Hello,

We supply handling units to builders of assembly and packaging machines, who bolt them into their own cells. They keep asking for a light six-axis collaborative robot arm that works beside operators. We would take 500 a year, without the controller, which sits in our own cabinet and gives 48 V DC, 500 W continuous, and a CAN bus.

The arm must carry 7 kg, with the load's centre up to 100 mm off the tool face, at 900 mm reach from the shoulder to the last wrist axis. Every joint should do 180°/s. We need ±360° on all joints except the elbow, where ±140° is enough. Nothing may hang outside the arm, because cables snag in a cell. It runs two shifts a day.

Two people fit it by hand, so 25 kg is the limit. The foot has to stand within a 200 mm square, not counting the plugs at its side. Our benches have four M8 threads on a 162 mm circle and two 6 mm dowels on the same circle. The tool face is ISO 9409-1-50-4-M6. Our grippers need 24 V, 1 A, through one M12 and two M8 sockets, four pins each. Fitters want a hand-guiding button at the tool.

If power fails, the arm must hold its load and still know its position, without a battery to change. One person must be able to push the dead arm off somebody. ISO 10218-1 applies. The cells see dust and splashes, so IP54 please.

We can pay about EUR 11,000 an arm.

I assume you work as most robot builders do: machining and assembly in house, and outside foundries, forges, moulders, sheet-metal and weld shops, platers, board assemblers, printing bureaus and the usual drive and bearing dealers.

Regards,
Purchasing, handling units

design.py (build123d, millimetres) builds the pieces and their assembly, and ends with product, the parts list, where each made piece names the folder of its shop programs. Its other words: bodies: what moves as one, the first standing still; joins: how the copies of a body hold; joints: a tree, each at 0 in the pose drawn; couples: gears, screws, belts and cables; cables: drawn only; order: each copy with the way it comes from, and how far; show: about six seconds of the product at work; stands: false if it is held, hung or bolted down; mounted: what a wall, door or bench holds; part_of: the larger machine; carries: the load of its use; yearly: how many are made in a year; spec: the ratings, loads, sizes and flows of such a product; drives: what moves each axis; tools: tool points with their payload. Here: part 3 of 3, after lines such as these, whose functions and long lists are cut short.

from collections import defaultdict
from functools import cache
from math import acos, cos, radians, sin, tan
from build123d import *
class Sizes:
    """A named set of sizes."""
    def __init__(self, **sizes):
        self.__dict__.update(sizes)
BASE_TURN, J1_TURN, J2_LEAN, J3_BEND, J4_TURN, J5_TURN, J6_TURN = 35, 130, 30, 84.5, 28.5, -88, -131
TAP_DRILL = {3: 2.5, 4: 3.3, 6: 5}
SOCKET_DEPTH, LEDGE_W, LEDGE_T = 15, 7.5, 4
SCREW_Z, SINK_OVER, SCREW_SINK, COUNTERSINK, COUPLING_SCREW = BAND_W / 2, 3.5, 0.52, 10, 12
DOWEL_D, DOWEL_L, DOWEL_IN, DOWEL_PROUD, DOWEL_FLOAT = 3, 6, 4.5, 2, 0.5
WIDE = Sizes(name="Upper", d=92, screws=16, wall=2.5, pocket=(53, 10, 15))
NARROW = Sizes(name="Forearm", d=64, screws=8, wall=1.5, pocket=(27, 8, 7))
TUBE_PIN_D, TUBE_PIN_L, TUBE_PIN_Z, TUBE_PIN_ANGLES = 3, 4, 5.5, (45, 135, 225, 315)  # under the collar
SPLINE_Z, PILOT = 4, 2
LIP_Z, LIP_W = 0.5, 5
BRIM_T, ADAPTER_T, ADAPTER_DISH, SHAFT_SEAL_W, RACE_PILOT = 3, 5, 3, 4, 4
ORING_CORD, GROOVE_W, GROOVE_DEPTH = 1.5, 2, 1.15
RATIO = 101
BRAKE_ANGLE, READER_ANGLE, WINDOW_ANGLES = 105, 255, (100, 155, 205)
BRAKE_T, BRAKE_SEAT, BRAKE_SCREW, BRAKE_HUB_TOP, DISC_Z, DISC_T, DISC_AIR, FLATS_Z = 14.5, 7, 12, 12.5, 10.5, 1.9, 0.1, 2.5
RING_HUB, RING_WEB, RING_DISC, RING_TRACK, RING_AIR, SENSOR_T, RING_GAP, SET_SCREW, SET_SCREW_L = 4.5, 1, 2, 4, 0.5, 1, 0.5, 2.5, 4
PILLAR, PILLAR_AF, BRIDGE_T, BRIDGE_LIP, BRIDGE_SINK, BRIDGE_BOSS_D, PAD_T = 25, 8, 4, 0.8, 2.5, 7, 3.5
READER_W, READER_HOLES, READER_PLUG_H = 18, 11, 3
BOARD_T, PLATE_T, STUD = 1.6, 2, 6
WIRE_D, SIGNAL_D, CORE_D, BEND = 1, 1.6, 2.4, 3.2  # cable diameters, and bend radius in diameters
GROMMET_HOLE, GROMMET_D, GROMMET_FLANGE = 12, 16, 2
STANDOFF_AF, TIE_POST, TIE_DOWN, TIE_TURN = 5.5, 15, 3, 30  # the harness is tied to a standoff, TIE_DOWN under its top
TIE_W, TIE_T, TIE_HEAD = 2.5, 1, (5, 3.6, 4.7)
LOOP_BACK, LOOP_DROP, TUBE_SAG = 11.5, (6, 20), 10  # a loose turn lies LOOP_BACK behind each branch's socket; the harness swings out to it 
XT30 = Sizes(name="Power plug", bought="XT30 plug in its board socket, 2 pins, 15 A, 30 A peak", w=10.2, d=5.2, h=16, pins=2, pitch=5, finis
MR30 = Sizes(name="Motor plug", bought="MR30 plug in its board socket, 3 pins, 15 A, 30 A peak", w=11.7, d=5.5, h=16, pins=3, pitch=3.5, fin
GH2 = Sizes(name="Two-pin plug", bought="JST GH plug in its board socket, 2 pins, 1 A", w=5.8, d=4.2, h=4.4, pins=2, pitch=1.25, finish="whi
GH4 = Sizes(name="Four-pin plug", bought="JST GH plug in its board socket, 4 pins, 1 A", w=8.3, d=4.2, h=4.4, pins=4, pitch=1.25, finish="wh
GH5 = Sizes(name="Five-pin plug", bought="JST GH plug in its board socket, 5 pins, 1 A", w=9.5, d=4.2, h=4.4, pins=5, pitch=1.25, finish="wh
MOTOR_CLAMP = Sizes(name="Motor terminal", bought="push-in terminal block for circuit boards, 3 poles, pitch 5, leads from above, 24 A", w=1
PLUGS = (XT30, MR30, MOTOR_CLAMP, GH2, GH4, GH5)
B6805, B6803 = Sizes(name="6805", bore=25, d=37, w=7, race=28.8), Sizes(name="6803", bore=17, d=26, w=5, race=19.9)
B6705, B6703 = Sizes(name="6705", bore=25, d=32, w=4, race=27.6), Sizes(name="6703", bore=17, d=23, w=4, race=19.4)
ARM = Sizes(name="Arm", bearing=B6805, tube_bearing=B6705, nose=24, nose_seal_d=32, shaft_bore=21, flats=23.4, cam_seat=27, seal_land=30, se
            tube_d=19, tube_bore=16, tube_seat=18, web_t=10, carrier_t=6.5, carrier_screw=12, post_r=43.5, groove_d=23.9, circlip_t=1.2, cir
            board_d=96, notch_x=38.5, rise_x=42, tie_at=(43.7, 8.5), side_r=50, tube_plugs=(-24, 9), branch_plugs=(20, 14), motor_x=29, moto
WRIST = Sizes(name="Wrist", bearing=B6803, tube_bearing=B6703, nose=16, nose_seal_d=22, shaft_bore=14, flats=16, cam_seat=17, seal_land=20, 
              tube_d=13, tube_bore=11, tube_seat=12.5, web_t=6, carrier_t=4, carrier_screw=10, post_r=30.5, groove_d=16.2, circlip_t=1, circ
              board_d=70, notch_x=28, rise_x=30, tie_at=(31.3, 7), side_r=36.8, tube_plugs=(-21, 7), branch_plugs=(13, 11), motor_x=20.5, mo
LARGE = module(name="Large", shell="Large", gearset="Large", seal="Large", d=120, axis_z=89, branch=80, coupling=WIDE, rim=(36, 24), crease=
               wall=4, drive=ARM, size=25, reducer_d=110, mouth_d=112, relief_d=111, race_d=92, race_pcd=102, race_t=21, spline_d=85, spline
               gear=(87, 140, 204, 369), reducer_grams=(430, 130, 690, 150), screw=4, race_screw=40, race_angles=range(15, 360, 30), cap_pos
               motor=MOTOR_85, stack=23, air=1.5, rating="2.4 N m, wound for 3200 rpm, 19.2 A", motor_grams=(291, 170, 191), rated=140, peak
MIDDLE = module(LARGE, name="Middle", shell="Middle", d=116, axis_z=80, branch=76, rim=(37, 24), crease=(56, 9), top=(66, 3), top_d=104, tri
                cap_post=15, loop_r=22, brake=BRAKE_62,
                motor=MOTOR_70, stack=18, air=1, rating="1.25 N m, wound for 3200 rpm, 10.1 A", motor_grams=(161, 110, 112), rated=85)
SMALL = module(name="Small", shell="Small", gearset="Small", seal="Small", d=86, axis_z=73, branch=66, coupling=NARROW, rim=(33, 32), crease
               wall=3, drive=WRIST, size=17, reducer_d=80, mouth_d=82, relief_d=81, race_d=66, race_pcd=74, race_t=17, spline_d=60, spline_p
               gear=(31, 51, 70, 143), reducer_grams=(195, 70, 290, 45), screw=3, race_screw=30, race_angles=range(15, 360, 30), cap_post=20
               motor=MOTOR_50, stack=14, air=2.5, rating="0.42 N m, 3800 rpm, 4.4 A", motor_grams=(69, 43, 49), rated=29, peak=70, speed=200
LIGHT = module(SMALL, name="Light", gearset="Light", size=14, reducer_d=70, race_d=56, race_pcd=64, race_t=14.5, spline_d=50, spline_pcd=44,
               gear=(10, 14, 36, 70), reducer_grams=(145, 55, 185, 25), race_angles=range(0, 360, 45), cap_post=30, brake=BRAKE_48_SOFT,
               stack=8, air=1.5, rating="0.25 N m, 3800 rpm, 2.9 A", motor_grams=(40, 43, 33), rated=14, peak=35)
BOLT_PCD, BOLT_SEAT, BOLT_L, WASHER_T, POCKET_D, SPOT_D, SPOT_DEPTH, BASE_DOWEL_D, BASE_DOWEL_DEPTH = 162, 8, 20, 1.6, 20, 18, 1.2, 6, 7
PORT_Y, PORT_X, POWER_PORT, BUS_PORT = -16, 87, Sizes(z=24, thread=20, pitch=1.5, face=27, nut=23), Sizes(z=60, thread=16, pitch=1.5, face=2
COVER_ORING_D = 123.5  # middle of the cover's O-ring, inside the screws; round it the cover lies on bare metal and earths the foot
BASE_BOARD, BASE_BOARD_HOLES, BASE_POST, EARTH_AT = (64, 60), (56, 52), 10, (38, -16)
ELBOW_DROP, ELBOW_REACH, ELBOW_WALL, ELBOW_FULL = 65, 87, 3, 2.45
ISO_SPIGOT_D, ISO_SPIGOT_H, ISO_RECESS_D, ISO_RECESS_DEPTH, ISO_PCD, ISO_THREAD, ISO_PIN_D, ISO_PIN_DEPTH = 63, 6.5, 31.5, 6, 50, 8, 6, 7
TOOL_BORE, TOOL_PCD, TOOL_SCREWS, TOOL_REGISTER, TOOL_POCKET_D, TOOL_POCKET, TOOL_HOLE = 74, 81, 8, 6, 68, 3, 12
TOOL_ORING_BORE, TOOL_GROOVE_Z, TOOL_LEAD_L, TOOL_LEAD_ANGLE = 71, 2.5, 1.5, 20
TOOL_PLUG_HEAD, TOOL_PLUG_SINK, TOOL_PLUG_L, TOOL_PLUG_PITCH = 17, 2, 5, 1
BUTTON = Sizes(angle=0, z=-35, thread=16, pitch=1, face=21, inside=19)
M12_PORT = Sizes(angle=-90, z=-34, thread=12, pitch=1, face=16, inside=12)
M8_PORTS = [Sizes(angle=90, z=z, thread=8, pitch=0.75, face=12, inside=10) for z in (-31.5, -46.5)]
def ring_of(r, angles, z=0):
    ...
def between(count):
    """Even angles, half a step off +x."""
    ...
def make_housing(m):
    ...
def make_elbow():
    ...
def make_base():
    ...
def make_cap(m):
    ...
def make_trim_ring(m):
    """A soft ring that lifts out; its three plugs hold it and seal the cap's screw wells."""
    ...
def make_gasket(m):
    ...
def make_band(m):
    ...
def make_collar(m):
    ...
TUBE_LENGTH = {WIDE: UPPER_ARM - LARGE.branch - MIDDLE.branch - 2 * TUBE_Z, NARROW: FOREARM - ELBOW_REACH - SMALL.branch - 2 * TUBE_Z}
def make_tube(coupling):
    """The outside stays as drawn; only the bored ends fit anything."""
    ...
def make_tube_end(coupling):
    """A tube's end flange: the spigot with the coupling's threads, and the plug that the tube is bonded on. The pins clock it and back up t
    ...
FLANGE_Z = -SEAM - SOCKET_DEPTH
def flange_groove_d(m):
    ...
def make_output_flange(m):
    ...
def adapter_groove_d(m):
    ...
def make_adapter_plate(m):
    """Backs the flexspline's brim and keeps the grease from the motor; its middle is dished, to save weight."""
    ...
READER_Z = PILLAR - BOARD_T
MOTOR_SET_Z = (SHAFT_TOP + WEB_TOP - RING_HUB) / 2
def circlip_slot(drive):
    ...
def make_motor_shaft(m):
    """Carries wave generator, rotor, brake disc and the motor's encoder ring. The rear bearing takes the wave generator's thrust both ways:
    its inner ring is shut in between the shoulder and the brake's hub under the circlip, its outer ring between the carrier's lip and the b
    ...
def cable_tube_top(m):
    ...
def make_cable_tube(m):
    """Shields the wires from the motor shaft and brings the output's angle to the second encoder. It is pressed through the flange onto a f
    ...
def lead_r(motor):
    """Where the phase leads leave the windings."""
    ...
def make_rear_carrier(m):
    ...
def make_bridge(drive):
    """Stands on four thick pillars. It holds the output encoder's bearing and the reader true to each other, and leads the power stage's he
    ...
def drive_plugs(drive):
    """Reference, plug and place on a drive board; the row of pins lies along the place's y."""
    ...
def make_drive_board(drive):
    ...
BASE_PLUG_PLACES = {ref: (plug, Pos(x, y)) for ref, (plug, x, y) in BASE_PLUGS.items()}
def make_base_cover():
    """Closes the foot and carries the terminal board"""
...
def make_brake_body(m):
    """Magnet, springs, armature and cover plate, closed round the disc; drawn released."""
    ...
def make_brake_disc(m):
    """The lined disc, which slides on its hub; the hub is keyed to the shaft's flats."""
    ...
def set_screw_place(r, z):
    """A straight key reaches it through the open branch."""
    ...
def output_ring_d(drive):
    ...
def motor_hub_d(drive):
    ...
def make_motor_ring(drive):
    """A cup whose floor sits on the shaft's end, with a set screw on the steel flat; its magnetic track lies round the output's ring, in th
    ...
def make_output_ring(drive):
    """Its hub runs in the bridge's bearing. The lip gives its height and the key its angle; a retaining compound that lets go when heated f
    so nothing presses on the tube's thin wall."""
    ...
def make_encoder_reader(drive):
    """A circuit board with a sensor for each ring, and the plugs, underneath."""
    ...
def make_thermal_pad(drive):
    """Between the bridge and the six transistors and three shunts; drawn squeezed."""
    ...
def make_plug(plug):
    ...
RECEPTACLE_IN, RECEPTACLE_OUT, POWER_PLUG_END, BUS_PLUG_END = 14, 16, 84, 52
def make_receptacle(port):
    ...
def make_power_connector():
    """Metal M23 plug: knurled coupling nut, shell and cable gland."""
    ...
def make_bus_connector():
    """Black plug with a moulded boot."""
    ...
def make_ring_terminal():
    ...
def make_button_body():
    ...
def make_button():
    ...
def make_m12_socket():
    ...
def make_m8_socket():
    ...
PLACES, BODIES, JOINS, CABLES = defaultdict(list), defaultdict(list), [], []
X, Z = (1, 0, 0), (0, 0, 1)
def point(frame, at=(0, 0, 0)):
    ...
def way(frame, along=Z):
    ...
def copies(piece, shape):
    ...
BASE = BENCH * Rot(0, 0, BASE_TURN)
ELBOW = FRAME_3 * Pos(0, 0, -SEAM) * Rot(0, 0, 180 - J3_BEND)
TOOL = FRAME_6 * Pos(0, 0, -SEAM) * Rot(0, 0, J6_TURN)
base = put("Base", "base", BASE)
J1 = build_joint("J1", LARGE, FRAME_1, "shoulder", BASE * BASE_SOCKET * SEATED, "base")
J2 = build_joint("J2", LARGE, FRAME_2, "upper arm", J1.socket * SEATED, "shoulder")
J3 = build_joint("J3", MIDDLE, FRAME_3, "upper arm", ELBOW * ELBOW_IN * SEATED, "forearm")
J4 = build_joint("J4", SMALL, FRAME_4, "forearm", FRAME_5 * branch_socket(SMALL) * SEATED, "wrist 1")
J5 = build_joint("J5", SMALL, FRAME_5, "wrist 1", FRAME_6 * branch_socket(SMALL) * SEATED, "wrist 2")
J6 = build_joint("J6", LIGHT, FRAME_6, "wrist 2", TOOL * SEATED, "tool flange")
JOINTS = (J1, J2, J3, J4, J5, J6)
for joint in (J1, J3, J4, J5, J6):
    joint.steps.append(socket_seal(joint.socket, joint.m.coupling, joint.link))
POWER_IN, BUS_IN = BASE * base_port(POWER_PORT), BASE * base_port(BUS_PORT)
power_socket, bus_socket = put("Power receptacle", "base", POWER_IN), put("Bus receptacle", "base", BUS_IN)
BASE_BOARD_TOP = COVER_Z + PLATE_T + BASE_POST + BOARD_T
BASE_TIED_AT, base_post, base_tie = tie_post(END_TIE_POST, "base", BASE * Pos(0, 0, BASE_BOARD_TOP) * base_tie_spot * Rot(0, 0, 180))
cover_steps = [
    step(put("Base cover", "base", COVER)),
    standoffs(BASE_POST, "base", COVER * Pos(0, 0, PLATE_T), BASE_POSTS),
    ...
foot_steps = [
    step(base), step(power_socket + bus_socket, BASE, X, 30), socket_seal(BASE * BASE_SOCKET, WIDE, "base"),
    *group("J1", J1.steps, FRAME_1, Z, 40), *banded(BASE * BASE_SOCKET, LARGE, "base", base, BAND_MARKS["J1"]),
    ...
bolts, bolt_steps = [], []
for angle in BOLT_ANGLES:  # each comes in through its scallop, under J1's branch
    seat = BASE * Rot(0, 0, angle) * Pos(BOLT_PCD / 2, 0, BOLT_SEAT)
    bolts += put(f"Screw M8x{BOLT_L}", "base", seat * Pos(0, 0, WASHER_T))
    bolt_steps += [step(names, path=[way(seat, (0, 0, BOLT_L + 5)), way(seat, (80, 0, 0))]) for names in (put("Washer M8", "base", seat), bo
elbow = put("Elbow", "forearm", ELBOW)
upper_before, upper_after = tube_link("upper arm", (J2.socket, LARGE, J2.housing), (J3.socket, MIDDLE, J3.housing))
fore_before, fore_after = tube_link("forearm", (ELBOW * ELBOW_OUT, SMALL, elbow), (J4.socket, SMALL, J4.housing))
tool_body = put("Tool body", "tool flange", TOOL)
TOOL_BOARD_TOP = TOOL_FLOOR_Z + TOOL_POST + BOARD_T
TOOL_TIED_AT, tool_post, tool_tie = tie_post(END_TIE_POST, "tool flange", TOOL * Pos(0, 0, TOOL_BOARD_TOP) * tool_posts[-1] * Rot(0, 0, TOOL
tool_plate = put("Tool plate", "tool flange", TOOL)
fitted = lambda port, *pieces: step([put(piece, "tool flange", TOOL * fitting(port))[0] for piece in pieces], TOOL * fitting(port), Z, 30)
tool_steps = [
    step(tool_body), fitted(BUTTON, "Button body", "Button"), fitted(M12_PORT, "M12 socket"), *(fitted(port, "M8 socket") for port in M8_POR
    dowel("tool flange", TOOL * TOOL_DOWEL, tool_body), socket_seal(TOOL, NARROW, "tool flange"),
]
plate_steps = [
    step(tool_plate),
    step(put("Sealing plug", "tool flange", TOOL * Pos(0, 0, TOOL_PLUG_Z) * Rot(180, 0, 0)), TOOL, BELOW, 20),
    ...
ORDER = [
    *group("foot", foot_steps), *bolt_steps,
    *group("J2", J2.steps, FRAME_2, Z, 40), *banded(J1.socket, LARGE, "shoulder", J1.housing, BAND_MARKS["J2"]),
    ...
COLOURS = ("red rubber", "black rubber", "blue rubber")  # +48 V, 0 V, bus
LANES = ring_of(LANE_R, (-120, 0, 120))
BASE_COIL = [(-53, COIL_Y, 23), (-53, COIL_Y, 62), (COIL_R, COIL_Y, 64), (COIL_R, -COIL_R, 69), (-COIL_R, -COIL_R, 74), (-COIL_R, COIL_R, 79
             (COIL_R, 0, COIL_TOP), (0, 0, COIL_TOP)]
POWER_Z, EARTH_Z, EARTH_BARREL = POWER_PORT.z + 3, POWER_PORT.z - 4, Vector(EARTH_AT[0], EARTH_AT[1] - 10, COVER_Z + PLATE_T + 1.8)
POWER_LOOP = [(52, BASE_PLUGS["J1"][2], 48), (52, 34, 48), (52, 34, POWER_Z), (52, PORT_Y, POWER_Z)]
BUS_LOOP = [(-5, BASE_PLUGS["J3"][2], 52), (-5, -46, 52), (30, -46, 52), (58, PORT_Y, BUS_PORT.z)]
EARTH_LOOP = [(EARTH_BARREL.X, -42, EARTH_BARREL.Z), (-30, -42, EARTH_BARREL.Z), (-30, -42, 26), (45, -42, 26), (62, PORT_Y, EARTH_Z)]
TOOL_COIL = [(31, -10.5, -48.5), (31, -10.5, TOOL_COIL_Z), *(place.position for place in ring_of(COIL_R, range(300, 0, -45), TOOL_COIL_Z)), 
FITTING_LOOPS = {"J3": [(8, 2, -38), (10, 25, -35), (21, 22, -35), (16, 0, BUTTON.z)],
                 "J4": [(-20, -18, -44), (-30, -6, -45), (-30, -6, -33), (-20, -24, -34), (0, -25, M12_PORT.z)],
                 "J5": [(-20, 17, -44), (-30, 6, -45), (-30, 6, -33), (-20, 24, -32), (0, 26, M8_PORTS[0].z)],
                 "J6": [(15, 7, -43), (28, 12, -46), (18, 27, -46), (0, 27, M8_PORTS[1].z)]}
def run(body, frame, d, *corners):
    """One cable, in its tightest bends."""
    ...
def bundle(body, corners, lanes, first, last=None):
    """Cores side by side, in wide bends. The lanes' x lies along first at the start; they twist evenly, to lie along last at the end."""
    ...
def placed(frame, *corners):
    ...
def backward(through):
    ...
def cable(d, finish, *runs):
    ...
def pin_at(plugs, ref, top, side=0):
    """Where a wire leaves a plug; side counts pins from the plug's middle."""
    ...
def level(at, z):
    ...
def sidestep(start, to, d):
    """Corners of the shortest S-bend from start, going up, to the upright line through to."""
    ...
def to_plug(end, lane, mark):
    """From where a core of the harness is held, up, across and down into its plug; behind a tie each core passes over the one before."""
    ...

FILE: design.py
def tied_end(body, frame, plugs, power, bus, board_top, tied_at, corners, lane=1):
    """An end of the harness at a cable tie, with the given lane farthest from the post; corners lead away from it."""
    held = (frame.inverse() * tied_at).position
    return Sizes(body=body, frame=frame, plugs=plugs, power=power, bus=bus, board_top=board_top, tied=True, held_z=held.Z + TIE_DOWN / 2,
                 across=way(tied_at * Rot(0, 0, 120 * (1 - lane)), X), corners=placed(frame, held, *corners(held)))


def branch_end(joint, lane=1):
    """From the tie, down through the board's notch, and in one loose turn round the branch's axis."""
    m, x, r, z = joint.m, joint.m.branch - SOCKET_DEPTH - LOOP_BACK, joint.m.loop_r, joint.m.axis_z
    loop = lambda held: [level(held, held.Z - LOOP_DROP[0]), (x, r, held.Z - LOOP_DROP[1]), (x, r, z - r), (x, -r, z - r), (x, -r, z + r), (x, 0, z + r), (x, 0, z)]
    return tied_end(joint.link, joint.frame, drive_plugs(m.drive), "J3", "J4", m.board_top, joint.tied_at, loop, lane)


def shaft_end(joint):
    """An end of the harness that runs from the liner's mouth straight to the grommet."""
    m = joint.m
    return Sizes(body=joint.link, frame=joint.frame, plugs=drive_plugs(m.drive), power="J1", bus="J2", board_top=m.board_top, tied=False, held_z=cable_tube_top(m),
                 across=way(joint.frame, (-1, 0, 0)), corners=placed(joint.frame, (0, 0, FLANGE_Z)))


def harness(near, far, *corners):
    """One section of the chain, from the tie at its near end over corners to its far end."""
    cores = bundle(near.body, [*near.corners, *corners, *reversed(far.corners)], LANES, near.across, far.across)
    for lane, (core, finish) in enumerate(zip(cores, COLOURS)):
        cable(CORE_D, finish, backward(to_plug(near, lane, core[0])[1:]), core, to_plug(far, lane, core[-1])[1 if far.tied else 0:])


def plug_lead(body, frame, plug, place, d, finishes, *corners):
    """The wires of one plug, side by side: up to the height of the first corner, then over all corners."""
    start, lanes = (place * Pos(0, 0, plug.h)).position, [Pos((k - (plug.pins - 1) / 2) * plug.pitch, 0) for k in range(plug.pins)]
    for core, finish in zip(bundle(body, placed(frame, start, level(start, corners[0][2]), *corners), lanes, way(frame * place, (0, -1, 0))), finishes):
        cable(d, finish, core)


def joint_cables(joint):
    """Three phases, the brake's pair and the two encoder leads, each to its plug on the drive board."""
    m, drive, plugs = joint.m, joint.m.drive, drive_plugs(joint.m.drive)
    for side, finish in zip((-1, 0, 1), ("brown rubber", "black rubber", "grey rubber")):
        d, y = m.motor.lead_d, (m.motor.lead_d + 0.4) * side
        start, end = Vector(lead_r(m.motor), y, m.stack_top + m.motor.winding), pin_at(plugs, "J5", m.board_top, side)
        rise, top = Vector(drive.rise_x, y), end.Z + BEND * d
        cable(d, finish, run(joint.link, joint.frame, d, *sidestep(start, rise, d), level(rise, top), level(end, top), end))
    coil = [(BRAKE_ANGLE, WIRE_D, m.brake.d / 2, side * GH2.pitch, m.deck + BRAKE_SEAT, finish) for side, finish in zip((0.5, -0.5), COLOURS)]
    readers = [(READER_ANGLE, SIGNAL_D, drive.post_r + 0.5, y, m.deck + READER_Z - READER_PLUG_H / 2, finish) for y, finish in ((5, "yellow rubber"), (-5, "white rubber"))]
    for angle, d, x, y, z, finish in coil + readers:
        end, rise = Vector(drive.side_plug_r, y, m.board_top + GH2.h), Vector((drive.side_r ** 2 - y ** 2) ** 0.5, y)
        top = end.Z + BEND * SIGNAL_D
        cable(d, finish, run(joint.link, joint.frame * Rot(0, 0, angle), d, (x, y, z), level(rise, z), level(rise, top), level(end, top), end))


# Supply: 48 V DC, 10.4 A for good and 25 A for two seconds, from the cabinet through the M23 plug and the base board's 15 A time-lag fuse.
# Power pair and bus run as a chain: base board, J1, J2, J3, J4, J5, J6, tool board. The pair is fine-stranded 1.5 mm2 with XT30 plugs (15 A, 30 A peak) all the way, so that fuse guards all of it.
# The bus is two loose twisted pairs: CAN, which cabinet and tool board end, and the RUN line with its own 0 V. That 0 V meets the power return only through a 50 mA PTC fuse on each board:
# if a return opens, these trip, the boards beyond lose supply and RUN, and their brakes close. The transceivers, and the TVS arrays at their sockets, bear the 48 V that they then see.
# Twist: each shaft's section is threaded before it gets its plugs, and laid untwisted at the middle of the joint's range. It is held only by the grommet at that shaft's board and by the tie
# at the next board, with a loose coil between: 520 mm free at J1, 350 at J2, 670 at J3, 300 at J4, 290 at J5 and 320 at J6, of which 145 mm or more are spare.
# A whole turn takes 0.13 mm of that, so no core is stretched, and shears a core's skin by 2.6% at most, as 360 degrees a metre do in an 8 mm robot cable.
# Stop, two channels: the drives slow down, then the cabinet cuts the 48 V and drops RUN. Without RUN a switch on each board, which its controller can't reach,
# takes the 12 V from gate driver and brake coil, whatever a turning motor feeds back; the springs close all six brakes.
# Phase current, rated and peak, through the 24 A motor terminals: J1 and J2 16 and 23 A, J3 10 and 23 A; through MR30 plugs: J4 and J5 4.3 and 10 A, J6 2.3 and 5.7 A. The peaks last two seconds at most.
# 12 V (gate driver; brake 0.75 A for 0.2 s, then pulsed to a quarter of the power) and 3.3 V (controller, encoders) are made on each drive board; 24 V, 1 A for the tool on the tool board.
# Heat: the stators are bonded in the housings. A power stage loses 6.3 W at 16 A; pad, bridge and pillars take that to the rear carrier with 3 K a watt.
# Position: both rings are absolute within a turn; the turn is stored by drive and cabinet, and the brake keeps it while the power is off.
# Each drive board: J1 and J2 the chain through the shaft, J3 and J4 the chain through the branch, J5 the motor, J6 the brake, J7 and J8 the reader's two encoders.
# Tool board: J1 and J2 the chain, J3 the hand-guiding button, J4 the M12 socket, J5 and J6 the M8 sockets. Earth ends on the base cover.
for joint in JOINTS:
    joint_cables(joint)

base_end = tied_end("base", BASE, BASE_PLUG_PLACES, "J2", "J4", BASE_BOARD_TOP, BASE_TIED_AT, lambda held: [level(held, BASE_COIL[0][2]), *BASE_COIL])
tool_end = tied_end("tool flange", TOOL, TOOL_PLUG_PLACES, "J1", "J2", TOOL_BOARD_TOP, TOOL_TIED_AT, lambda held: [level(held, TOOL_COIL[0][2]), *TOOL_COIL])
harness(base_end, shaft_end(J1))
harness(branch_end(J1), shaft_end(J2))
harness(branch_end(J2), branch_end(J3, 2), point(J2.socket, (TUBE_SAG, 0, TUBE_LENGTH[WIDE] / 2)))
harness(branch_end(J4), shaft_end(J3), point(J4.socket, (0, TUBE_SAG, TUBE_LENGTH[NARROW] / 2)), point(ELBOW, (0, 0, -ELBOW_DROP)))
harness(branch_end(J5), shaft_end(J4))
harness(branch_end(J6), shaft_end(J5))
harness(tool_end, shaft_end(J6))

PORT_BACK = PORT_X - RECEPTACLE_IN
plug, place = BASE_PLUG_PLACES["J1"]
plug_lead("base", BASE, plug, Pos(0, 0, BASE_BOARD_TOP) * place, CORE_D, COLOURS, *POWER_LOOP, (PORT_BACK, PORT_Y, POWER_Z))
start = pin_at(BASE_PLUG_PLACES, "J3", BASE_BOARD_TOP)
cable(CORE_D, COLOURS[2], run("base", BASE, CORE_D, start, level(start, BUS_LOOP[0][2]), *BUS_LOOP, (PORT_BACK, PORT_Y, BUS_PORT.z)))
cable(CORE_D, "green rubber", run("base", BASE, CORE_D, EARTH_BARREL, *EARTH_LOOP, (PORT_BACK, PORT_Y, EARTH_Z)))
for port, (ref, loop) in zip(TOOL_FITTINGS, FITTING_LOOPS.items()):
    plug, place = TOOL_PLUG_PLACES[ref]
    plug_lead("tool flange", TOOL, plug, Pos(0, 0, TOOL_BOARD_TOP) * place, WIRE_D, (*COLOURS, "white rubber"), *loop, (fitting(port) * Pos(0, 0, -port.inside)).position)

# The leads to the cabinet
for port, d, finish, start, end, sag in ((POWER_IN, 9, "black rubber", (0, 0, POWER_PLUG_END), (19, 0, 265), 0), (BUS_IN, 5, "#1d4f7c rubber", (0, -2, BUS_PLUG_END), (38, -2, 265), 0.3),
                                         (BUS_IN, 6, "black rubber", (0, 3, BUS_PLUG_END), (43, 8, 275), 0.1)):
    cable(d, finish, [["base", point(port, start), way(port)], ["base", point(port, end), way(port, Vector(sag, 0, 1).normalized())]])

if __name__ == "__main__":
    assembly = Compound(children=[
        *copies("Base cover", make_base_cover()),  # Base cover
        *copies("Base board", make_base_board()),  # Base board
        *copies("Upper tube end", make_tube_end(WIDE)),  # Upper tube end
        *copies("Forearm tube end", make_tube_end(NARROW)),  # Forearm tube end
        *copies("Tool board", make_tool_board()),  # Tool board
        *copies("Large adapter plate", make_adapter_plate(LARGE)),  # Large adapter plate
        *copies("Large motor shaft", make_motor_shaft(LARGE)),  # Large motor shaft
        *copies("Large cable tube", make_cable_tube(LARGE)),  # Large cable tube
        *copies("Large liner", make_liner(LARGE)),  # Large liner
        *copies("Large bearing outer ring", make_reducer_outer_ring(LARGE)),  # Large bearing outer ring
        *copies("Large flexspline", make_flexspline(LARGE)),  # Large flexspline
        *copies("Large circular spline", make_circular_spline(LARGE)),  # Large circular spline
        *copies("Large wave generator", make_wave_generator(LARGE)),  # Large wave generator
        *copies("Large stator", make_stator(LARGE)),  # Large stator
        *copies("Large windings", make_windings(LARGE)),  # Large windings
        *copies("Large rotor", make_rotor(LARGE)),  # Large rotor
        *copies("Large brake body", make_brake_body(LARGE)),  # Large brake body
        *copies("Large brake disc", make_brake_disc(LARGE)),  # Large brake disc
        *copies("Large adapter O-ring", make_oring(adapter_groove_d(LARGE))),  # Large adapter O-ring
        *copies("Middle motor shaft", make_motor_shaft(MIDDLE)),  # Middle motor shaft
        *copies("Middle cable tube", make_cable_tube(MIDDLE)),  # Middle cable tube
        *copies("Middle liner", make_liner(MIDDLE)),  # Middle liner
        *copies("Middle stator", make_stator(MIDDLE)),  # Middle stator
        *copies("Middle windings", make_windings(MIDDLE)),  # Middle windings
        *copies("Middle rotor", make_rotor(MIDDLE)),  # Middle rotor
        *copies("Middle brake body", make_brake_body(MIDDLE)),  # Middle brake body
        *copies("Middle brake disc", make_brake_disc(MIDDLE)),  # Middle brake disc
        *copies("Small adapter plate", make_adapter_plate(SMALL)),  # Small adapter plate
        *copies("Small motor shaft", make_motor_shaft(SMALL)),  # Small motor shaft
        *copies("Small cable tube", make_cable_tube(SMALL)),  # Small cable tube
        *copies("Small liner", make_liner(SMALL)),  # Small liner

        *copies("Small bearing outer ring", make_reducer_outer_ring(SMALL)),  # Small bearing outer ring
        *copies("Small flexspline", make_flexspline(SMALL)),  # Small flexspline
        *copies("Small circular spline", make_circular_spline(SMALL)),  # Small circular spline
        *copies("Small wave generator", make_wave_generator(SMALL)),  # Small wave generator
        *copies("Small stator", make_stator(SMALL)),  # Small stator
        *copies("Small windings", make_windings(SMALL)),  # Small windings
        *copies("Small rotor", make_rotor(SMALL)),  # Small rotor
        *copies("Small brake body", make_brake_body(SMALL)),  # Small brake body
        *copies("Small brake disc", make_brake_disc(SMALL)),  # Small brake disc
        *copies("Small adapter O-ring", make_oring(adapter_groove_d(SMALL))),  # Small adapter O-ring
        *copies("Light adapter plate", make_adapter_plate(LIGHT)),  # Light adapter plate
        *copies("Light motor shaft", make_motor_shaft(LIGHT)),  # Light motor shaft
        *copies("Light cable tube", make_cable_tube(LIGHT)),  # Light cable tube
        *copies("Light liner", make_liner(LIGHT)),  # Light liner
        *copies("Light bearing outer ring", make_reducer_outer_ring(LIGHT)),  # Light bearing outer ring
        *copies("Light flexspline", make_flexspline(LIGHT)),  # Light flexspline
        *copies("Light circular spline", make_circular_spline(LIGHT)),  # Light circular spline
        *copies("Light wave generator", make_wave_generator(LIGHT)),  # Light wave generator
        *copies("Light stator", make_stator(LIGHT)),  # Light stator
        *copies("Light windings", make_windings(LIGHT)),  # Light windings
        *copies("Light rotor", make_rotor(LIGHT)),  # Light rotor
        *copies("Light brake body", make_brake_body(LIGHT)),  # Light brake body
        *copies("Light brake disc", make_brake_disc(LIGHT)),  # Light brake disc
        *copies("Light adapter O-ring", make_oring(adapter_groove_d(LIGHT))),  # Light adapter O-ring
        *copies("Size 25 output flange", make_output_flange(LARGE)),  # Size 25 output flange
        *copies("Size 25 flange O-ring", make_oring(flange_groove_d(LARGE))),  # Size 25 flange O-ring
        *copies("Size 17 output flange", make_output_flange(SMALL)),  # Size 17 output flange
        *copies("Size 17 flange O-ring", make_oring(flange_groove_d(SMALL))),  # Size 17 flange O-ring
        *copies("Size 14 output flange", make_output_flange(LIGHT)),  # Size 14 output flange
        *copies("Size 14 flange O-ring", make_oring(flange_groove_d(LIGHT))),  # Size 14 flange O-ring
        *copies("Large rear carrier", make_rear_carrier(LARGE)),  # Large rear carrier
        *copies("Large cap gasket", make_gasket(LARGE)),  # Large cap gasket
        *copies("Large lip seal", make_lip_seal(LARGE.coupling.d, LARGE.mouth_d, LIP_W)),  # Large lip seal
        *copies("Middle rear carrier", make_rear_carrier(MIDDLE)),  # Middle rear carrier
        *copies("Middle cap gasket", make_gasket(MIDDLE)),  # Middle cap gasket
        *copies("Small rear carrier", make_rear_carrier(SMALL)),  # Small rear carrier
        *copies("Small cap gasket", make_gasket(SMALL)),  # Small cap gasket
        *copies("Small lip seal", make_lip_seal(SMALL.coupling.d, SMALL.mouth_d, LIP_W)),  # Small lip seal
        *copies("Arm circlip", make_circlip(ARM)),  # Arm circlip
        *copies("Arm drive board", make_drive_board(ARM)),  # Arm drive board
        *copies("Arm bearing spring", make_bearing_spring(ARM)),  # Arm bearing spring
        *copies("Arm encoder reader", make_encoder_reader(ARM)),  # Arm encoder reader
        *copies("Arm shaft seal", make_lip_seal(ARM.seal_land, ARM.seal_d, SHAFT_SEAL_W)),  # Arm shaft seal
        *copies("Arm nose seal", make_lip_seal(ARM.nose, ARM.nose_seal_d, SHAFT_SEAL_W)),  # Arm nose seal
        *copies("Arm bridge", make_bridge(ARM)),  # Arm bridge
        *copies("Arm thermal pad", make_thermal_pad(ARM)),  # Arm thermal pad
        *copies("Arm motor encoder ring", make_motor_ring(ARM)),  # Arm motor encoder ring
        *copies("Arm output encoder ring", make_output_ring(ARM)),  # Arm output encoder ring
        *copies("Bearing 6805 inner ring", make_bearing_inner(B6805)),  # Bearing 6805 inner ring
        *copies("Bearing 6805 outer ring", make_bearing_outer(B6805)),  # Bearing 6805 outer ring
        *copies("Bearing 6705 inner ring", make_bearing_inner(B6705)),  # Bearing 6705 inner ring
        *copies("Bearing 6705 outer ring", make_bearing_outer(B6705)),  # Bearing 6705 outer ring
        *copies("Wrist circlip", make_circlip(WRIST)),  # Wrist circlip
        *copies("Wrist drive board", make_drive_board(WRIST)),  # Wrist drive board
        *copies("Wrist bearing spring", make_bearing_spring(WRIST)),  # Wrist bearing spring
        *copies("Wrist encoder reader", make_encoder_reader(WRIST)),  # Wrist encoder reader
        *copies("Wrist shaft seal", make_lip_seal(WRIST.seal_land, WRIST.seal_d, SHAFT_SEAL_W)),  # Wrist shaft seal
        *copies("Wrist nose seal", make_lip_seal(WRIST.nose, WRIST.nose_seal_d, SHAFT_SEAL_W)),  # Wrist nose seal
        *copies("Wrist bridge", make_bridge(WRIST)),  # Wrist bridge
        *copies("Wrist thermal pad", make_thermal_pad(WRIST)),  # Wrist thermal pad
        *copies("Wrist motor encoder ring", make_motor_ring(WRIST)),  # Wrist motor encoder ring
        *copies("Wrist output encoder ring", make_output_ring(WRIST)),  # Wrist output encoder ring
        *copies("Bearing 6803 inner ring", make_bearing_inner(B6803)),  # Bearing 6803 inner ring
        *copies("Bearing 6803 outer ring", make_bearing_outer(B6803)),  # Bearing 6803 outer ring
        *copies("Bearing 6703 inner ring", make_bearing_inner(B6703)),  # Bearing 6703 inner ring
        *copies("Bearing 6703 outer ring", make_bearing_outer(B6703)),  # Bearing 6703 outer ring
        *copies("Socket O-ring 92", make_oring(WIDE.d - ORING_CORD)),  # Socket O-ring 92
        *copies("Socket O-ring 64", make_oring(NARROW.d - ORING_CORD)),  # Socket O-ring 64
        *copies("Tool plate O-ring", make_oring(TOOL_ORING_BORE + ORING_CORD)),  # Tool plate O-ring
        *copies("Base cover O-ring", make_oring(COVER_ORING_D)),  # Base cover O-ring
        *copies("Grommet", make_grommet()),  # Grommet
        *copies("Cable tie", make_cable_tie()),  # Cable tie
        *copies("Sealing plug", make_sealing_plug()),  # Sealing plug
        *copies("Power plug", make_plug(XT30)),  # Power plug
        *copies("Motor plug", make_plug(MR30)),  # Motor plug
        *copies("Motor terminal", make_plug(MOTOR_CLAMP)),  # Motor terminal
        *copies("Two-pin plug", make_plug(GH2)),  # Two-pin plug
        *copies("Four-pin plug", make_plug(GH4)),  # Four-pin plug
        *copies("Five-pin plug", make_plug(GH5)),  # Five-pin plug
        *copies("Power receptacle", make_receptacle(POWER_PORT)),  # Power receptacle
        *copies("Bus receptacle", make_receptacle(BUS_PORT)),  # Bus receptacle
        *copies("Power connector", make_power_connector()),  # Power connector
        *copies("Bus connector", make_bus_connector()),  # Bus connector
        *copies("Earth terminal", make_ring_terminal()),  # Earth terminal
        *copies("Button body", make_button_body()),  # Button body
        *copies("Button", make_button()),  # Button
        *copies("M12 socket", make_m12_socket()),  # M12 socket
        *copies("M8 socket", make_m8_socket()),  # M8 socket
        *copies("Dowel", make_dowel()),  # Dowel
        *copies("Spring pin", make_spring_pin()),  # Spring pin
        *copies("Pillar", make_standoff(PILLAR, PILLAR_AF)),  # Pillar
        *copies("Set screw M2.5x4", make_set_screw(SET_SCREW_L)),  # Set screw M2.5x4
        *copies("Standoff M3x6", make_standoff(6)),  # Standoff M3x6
        *copies("Standoff M3x10", make_standoff(10)),  # Standoff M3x10
        *copies("Standoff M3x15", make_standoff(15)),  # Standoff M3x15
        *copies("Standoff M3x20", make_standoff(20)),  # Standoff M3x20
        *copies("Standoff M3x30", make_standoff(30)),  # Standoff M3x30
        *copies("Screw M3x5", make_cap_screw(3, 5)),  # Screw M3x5
        *copies("Screw M3x6", make_cap_screw(3, 6)),  # Screw M3x6
        *copies("Screw M3x8", make_cap_screw(3, 8)),  # Screw M3x8
        *copies("Screw M3x10", make_cap_screw(3, 10)),  # Screw M3x10
        *copies("Screw M3x12", make_cap_screw(3, 12)),  # Screw M3x12
        *copies("Screw M3x16", make_cap_screw(3, 16)),  # Screw M3x16
        *copies("Screw M3x30", make_cap_screw(3, 30)),  # Screw M3x30
        *copies("Screw M4x16", make_cap_screw(4, 16)),  # Screw M4x16
        *copies("Screw M4x40", make_cap_screw(4, 40)),  # Screw M4x40
        *copies("Screw M8x20", make_cap_screw(8, BOLT_L)),  # Screw M8x20
        *copies("Washer M8", sleeve(8.4, 16, WASHER_T)),  # Washer M8
        *copies("Nut M3", make_nut()),  # Nut M3
        *copies("Countersunk screw M4x12", make_countersunk_screw(COUPLING_SCREW)),  # Countersunk screw M4x12
        *copies("Base", make_base()),  # Base
        *copies("Elbow", make_elbow()),  # Elbow
        *copies("Upper tube", make_tube(WIDE)),  # Upper tube
        *copies("Forearm tube", make_tube(NARROW)),  # Forearm tube
        *copies("Tool body", make_tool_body()),  # Tool body
        *copies("Tool plate", make_tool_plate()),  # Tool plate
        *copies("Large housing", make_housing(LARGE)),  # Large housing
        *copies("Large cap", make_cap(LARGE)),  # Large cap
        *copies("Middle housing", make_housing(MIDDLE)),  # Middle housing
        *copies("Middle cap", make_cap(MIDDLE)),  # Middle cap
        *copies("Small housing", make_housing(SMALL)),  # Small housing
        *copies("Light housing", make_housing(LIGHT)),  # Light housing
        *copies("Small cap", make_cap(SMALL)),  # Small cap
        *copies("Large blue ring", make_trim_ring(LARGE)),  # Large blue ring
        *copies("Large band", make_band(LARGE)),  # Large band
        *copies("Large collar", make_collar(LARGE)),  # Large collar
        *copies("Middle blue ring", make_trim_ring(MIDDLE)),  # Middle blue ring
        *copies("Middle band", make_band(MIDDLE)),  # Middle band
        *copies("Middle collar", make_collar(MIDDLE)),  # Middle collar
        *copies("Small blue ring", make_trim_ring(SMALL)),  # Small blue ring
        *copies("Small band", make_band(SMALL)),  # Small band
        *copies("Small collar", make_collar(SMALL)),  # Small collar
    ])


# ---------------------------------------------------------------- the product

def made(name, material, finish, **words):
    return {name: {"folder": name.lower().replace(" ", "_"), "material": material, "finish": finish, **words}}


def bought(name, what, material, finish, grams=None, threads=(), **words):
    return {name: {"bought": what, "material": material, "finish": finish, **({"grams": grams} if grams else {}), **({"threads": list(threads)} if threads else {}), **words}}


def oring(name, d):
    return {name: {"bought": f"ORING {d - ORING_CORD:g}x{ORING_CORD}"}}


def thread(male, d, pitch, start, end, x=0, y=0):
    return {"male": male, "d": d, "pitch": pitch, "from": [x, y, start], "to": [x, y, end]}


def port_threads(port):
    return [thread(True, port.thread, port.pitch, 0, -8), thread(True, port.nut, 1, 4, RECEPTACLE_OUT)]


def radial_thread(inner, outer, z):
    """A set screw's thread in an encoder ring's hub."""
    return {"male": False, "d": SET_SCREW, "pitch": 0.45, "from": point(set_screw_place(outer / 2, z)), "to": point(set_screw_place(inner / 2, z))}


def standoff(name, length, across, metal):
    return bought(name, f"male-female hexagon standoff M3 x {length} + {STUD}, {across} across flats, {metal}", metal, metal, None,
                  [thread(True, 3, 0.5, -0.75, -STUD), thread(False, 3, 0.5, length, length - standoff_depth(length))])


def gear_pieces(m):
    n = m.gearset
    reducer = (f"strain wave reducer, high-torque hat type {m.size} in a crossed roller bearing of {m.reducer_d}, 100 to 1, "
               f"{m.gear[0]} N m at 2000 rpm, {m.gear[1]} N m average, {m.gear[2]} N m peak, {m.gear[3]} N m momentary")
    tapped = [thread(False, m.screw, round(m.screw - TAP_DRILL[m.screw], 1), SPLINE_Z, SPLINE_Z + 7, p.position.X, p.position.Y) for p in ring_of(m.spline_pcd / 2, between(m.coupling.screws))]
    return (made(f"Size {m.size} output flange", "aluminium 7075-T6", "dark grey anodised aluminium") | made(f"{n} adapter plate", "aluminium 6061-T6", "aluminium")
            | bought(f"{n} bearing outer ring", reducer, "bearing steel", "grey steel", m.reducer_grams[0])
            | bought(f"{n} flexspline", reducer, "alloy steel", "bright steel", m.reducer_grams[1])
            | bought(f"{n} circular spline", reducer, "bearing steel", "grey steel", m.reducer_grams[2], tapped)
            | bought(f"{n} wave generator", reducer, "alloy steel", "bright steel", m.reducer_grams[3])
            | oring(f"{n} adapter O-ring", adapter_groove_d(m)) | oring(f"Size {m.size} flange O-ring", flange_groove_d(m)))


def module_pieces(m):
    n, drive = m.name, m.drive
    motor = f"frameless torque motor {m.motor.d} x {m.stack}, bore {m.motor.rotor_bore}, 48 V, {m.rating}"
    brake = f"slim spring-applied brake for hollow shafts, {m.brake.d} x {BRAKE_T}, bore {drive.bearing.bore} with flats, {m.brake.torque} N m, 12 V, {m.brake.watts} W to open"
    return (made(f"{n} housing", "aluminium A356", WHITE + " paint") | made(f"{m.shell} cap", "PC-ABS", WHITE + " plastic") | made(f"{m.shell} blue ring", "TPE", "#0a55b0 plastic")
            | made(f"{m.shell} cap gasket", "foam", "#cfcfcd rubber") | made(f"{m.shell} band", "TPE", "#e4e3e0 plastic") | made(f"{m.shell} collar", "TPE", "#e4e3e0 plastic")
            | made(f"{m.shell} rear carrier", "aluminium 6061-T6", "aluminium")
            | made(f"{n} motor shaft", "alloy steel 42CrMo4", "bright steel") | made(f"{n} cable tube", "aluminium 6061-T6", "aluminium")
            | bought(f"{n} liner", f"PTFE tubing {drive.tube_bore:g} x {liner_bore(drive):g}, one end flared", "PTFE", "white plastic")
            | bought(f"{n} stator", motor, "laminated silicon steel", "steel", m.motor_grams[0])
            | bought(f"{n} windings", motor, "copper, potted", "copper", m.motor_grams[1])
            | bought(f"{n} rotor", motor, "steel ring with neodymium magnets", "nickel", m.motor_grams[2])
            | bought(f"{n} brake body", brake, "steel", "zinc steel", m.brake.grams[0])
            | bought(f"{n} brake disc", brake, "steel, lined", "dark grey steel", m.brake.grams[1]))


def drive_pieces(drive):
    n, shaft, thin = drive.name, drive.bearing, drive.tube_bearing
    return (made(f"{n} bridge", "aluminium 6061-T6", "aluminium") | made(f"{n} drive board", "FR4", "green")
            | bought(f"{n} bearing spring", f"wave spring washer for bearing {shaft.name}, {shaft.d - 0.4:g} x {drive.nose_seal_d + 0.2:g} x 0.3, 30 N", "spring steel", "bright steel", flexible=True)
            | bought(f"{n} circlip", f"shaft circlip DIN 471 {shaft.bore} x {drive.circlip_t}, groove {drive.groove_d} x {circlip_slot(drive):g}", "spring steel", "blackened steel", flexible=True)
            | bought(f"{n} shaft seal", f"rotary shaft seal {drive.seal_land} x {drive.seal_d} x {SHAFT_SEAL_W}", "rubber FKM", "black rubber")
            | bought(f"{n} nose seal", f"rotary shaft seal {drive.nose} x {drive.nose_seal_d} x {SHAFT_SEAL_W}", "rubber FKM", "black rubber")
            | bought(f"{n} motor encoder ring", f"absolute magnetic encoder ring {drive.ring_d} on a set-screw hub with a stop lip, bore {shaft.bore}, 17 bit", "aluminium", "dark grey anodised aluminium", None,
                     [radial_thread(shaft.bore, motor_hub_d(drive), MOTOR_SET_Z)])
            | bought(f"{n} output encoder ring", f"absolute magnetic encoder ring {output_ring_d(drive):g} on a keyed hub with a stop lip, bore {drive.tube_seat}, 19 bit", "aluminium", "dark grey anodised aluminium")
            | bought(f"{n} encoder reader", f"dual absolute encoder reader for rings {drive.ring_d} and {output_ring_d(drive):g}, 3.3 V, SSI", "FR4", "green", 3)
            | bought(f"{n} thermal pad", f"self-adhesive thermal gap pad, soft, insulating, 3 W/m K, {drive.pad[1] - drive.pad[0]} x {drive.pad[2]} x 4", "silicone", "#8fa3b5 rubber")
            | {f"Bearing {shaft.name} {ring} ring": {"bought": f"BEARING {shaft.name}"} for ring in ("inner", "outer")}  # sealed both sides, with greater clearance: 2RS C3
            | {f"Bearing {thin.name} {ring} ring": {"bought": f"thin section ball bearing {thin.name}-2RS, {thin.bore} x {thin.d} x {thin.w}", "material": "bearing steel", "finish": "bright steel"}
               for ring in ("inner", "outer")})


WHITE, SATIN = "#f0f0ee", "anodised aluminium"
PIECES = (made("Base", "aluminium A356", WHITE + " paint") | made("Elbow", "aluminium A356", WHITE + " paint") | made("Base cover", "stainless steel 304", "stainless steel")
          | made("Base board", "FR4", "green") | made("Tool board", "FR4", "green") | made("Tool body", "aluminium 6061-T6", SATIN) | made("Tool plate", "aluminium 6061-T6", SATIN)
          | {"Dowel": {"bought": f"ISO2338 {DOWEL_D}x{DOWEL_L}"}, "Nut M3": {"bought": "ISO4032 M3"}, "Washer M8": {"bought": "ISO7089 M8", "finish": "stainless steel"}}
          | bought("Spring pin", f"slotted spring pin ISO 8752 {TUBE_PIN_D} x {TUBE_PIN_L}, heavy duty", "spring steel", "blackened steel")
          | standoff("Pillar", PILLAR, PILLAR_AF, "aluminium")
          | bought("Grommet", f"split cable grommet for a {GROMMET_HOLE} mm hole, grips 5 to 6 mm, 1.5 mm panel", "rubber", "black rubber")
          | bought("Cable tie", f"cable tie {TIE_W} x 100, nylon, 80 N", "pa66", "natural white nylon", 0.3, flexible=True) | oring("Tool plate O-ring", TOOL_ORING_BORE + ORING_CORD) | oring("Base cover O-ring", COVER_ORING_D)
          | bought("Sealing plug", f"screw plug M{TOOL_HOLE} x {TOOL_PLUG_PITCH} with a sealing collar {TOOL_PLUG_HEAD} x {TOOL_PLUG_SINK}, hexagon socket 6", "PA6", "black plastic", None,
                   [thread(True, TOOL_HOLE, TOOL_PLUG_PITCH, 0, -TOOL_PLUG_L)])
          | bought("Power receptacle", "M23 power receptacle, 3 pins, 30 A", "nickel brass", "nickel", 35, port_threads(POWER_PORT))
          | bought("Bus receptacle", "sealed circular bus receptacle, 8 pins", "nickel brass", "nickel", 18, port_threads(BUS_PORT))
          | bought("Power connector", "M23 power cable plug, 3 pins, 30 A", "nickel brass", "nickel", 110, [thread(False, POWER_PORT.nut, 1, 5, RECEPTACLE_OUT)])
          | bought("Bus connector", "sealed circular bus cable plug, 8 pins", "PA6", "black plastic", 20, [thread(False, BUS_PORT.nut, 1, 5, RECEPTACLE_OUT)])
          | bought("Earth terminal", "ring terminal M3 for 1.5 mm2", "copper", "tin")
          | bought("Button body", "panel push button 16 mm, momentary, raised, 3 A, short", "stainless steel 304", "dark grey steel", 12, [thread(True, BUTTON.thread, BUTTON.pitch, 0, -7)])
          | bought("Button", "panel push button 16 mm, momentary, raised, 3 A, short", "PA6", "black plastic", 1)
          | bought("M12 socket", "circular connector M12 A, 4 pins, panel, 4 A", "nickel brass", "nickel", 10, [thread(True, M12_PORT.thread, M12_PORT.pitch, 0, -7)])
          | bought("M8 socket", "circular connector M8 A, 4 pins, panel, 3 A", "nickel brass", "nickel", 4, [thread(True, M8_PORTS[0].thread, M8_PORTS[0].pitch, 0, -7)]))
for size in (LARGE, MIDDLE, SMALL, LIGHT):
    PIECES |= module_pieces(size) | gear_pieces(size)
for size in (LARGE, SMALL):
    PIECES |= bought(f"{size.name} lip seal", f"rotary shaft seal {size.coupling.d} x {size.mouth_d} x {LIP_W}", "rubber NBR", "black rubber")
for size in (ARM, WRIST):
    PIECES |= drive_pieces(size)
for size in (WIDE, NARROW):
    PIECES |= made(f"{size.name} tube", "aluminium 6063-T6", SATIN) | made(f"{size.name} tube end", "aluminium 6061-T6", "aluminium") | oring(f"Socket O-ring {size.d}", size.d - ORING_CORD)
for size in PLUGS:
    PIECES |= bought(size.name, size.bought, "PA6", size.finish, size.grams)
STANDARDS = {"Screw": "ISO4762", "Countersunk screw": "ISO10642", "Set screw": "ISO4026"}
for name in PLACES:
    kind, _, size = name.rpartition(" ")
    if kind in STANDARDS:
        PIECES[name] = {"bought": f"{STANDARDS[kind]} {size}"}
    if kind == "Standoff":
        PIECES |= standoff(name, int(size[3:]), STANDOFF_AF, "brass" if int(size[3:]) <= BASE_POST else "aluminium")
PIECES[f"Screw M8x{BOLT_L}"] |= {"hosted": True, "finish": "stainless steel"}


def axis_joint(joint):
    """J1 and J2 turn their own housings; the others turn what hangs on their output."""
    on, moves = (joint.out, joint.link) if joint in (J1, J2) else (joint.link, joint.out)
    span = [J3_BEND - 160, J3_BEND + 160] if joint is J3 else [-360, 360]
    return {"name": joint.name, "type": "hinge", "on": on, "moves": moves, "at": point(joint.frame, (0, 0, joint.m.race_z)), "axis": way(joint.frame), "range": span}


def gearing(joint):
    ratio, driven = (-RATIO, joint.flexspline) if joint in (J1, J2) else (RATIO, joint.spline)
    return {"follows": joint.name + " rotor", "drive": joint.name, "ratio": ratio, "between": joint.generator + driven, "unit": True}


def rotor_joint(joint):
    rotor = joint.name + " rotor"
    return {"name": rotor, "type": "hinge", "on": joint.link, "moves": rotor, "at": point(joint.frame, (0, 0, joint.m.deck)), "axis": way(joint.frame)}


def reach_to(j1, j2, j3, j4, j5, j6, seconds):
    return {"move": dict(zip(("J1", "J2", "J3", "J4", "J5", "J6"), (j1, j2, j3, j4, j5, j6))), "seconds": seconds}


product = {
    "name": "Six-axis modular robot arm, 900 mm, 7 kg",
    "yearly": 500,
    "pieces": PIECES,
    "bodies": dict(BODIES),
    "joins": JOINS,
    "joints": [axis_joint(joint) for joint in JOINTS] + [rotor_joint(joint) for joint in JOINTS],
    "couples": [gearing(joint) for joint in JOINTS],
    "drives": [{"joint": joint.name, "by": joint.motor, "rated": joint.m.rated, "peak": joint.m.peak, "speed": joint.m.speed, "brake": True} for joint in JOINTS],
    "tools": [{"on": tool_plate[0], "at": point(TOOL, (0, 0, TOOL_FACE_Z)), "payload_kg": 7}],
    "cables": CABLES,
    "order": ORDER,
    "show": [reach_to(0, -20, -6, -26, 0, 0, 1), reach_to(0, 18, 4, 22, 0, 0, 0.9), reach_to(95, 25, 30, 10, 70, 120, 1.5),
             reach_to(140, -16, -12, -28, 0, 360, 1.4), reach_to(120, 15, 0, 15, 0, 300, 0.7), reach_to(0, 0, 0, 0, 0, 0, 1.5)],
    "carries": [{"on": tool_plate, "newtons": 70}],
    "stands": False,
    "mounted": base + bolts,
    "part_of": "robot cell's bench",
    "spec": {"grams": 22000, "volts": 48, "watts": 500, "mates": [tool_plate + [f"PCD {ISO_PCD}"], base + [f"PCD {BOLT_PCD}"]],
             "loads": [{"joint": joint.name, "newton_metres": joint.m.peak} for joint in JOINTS]},
}
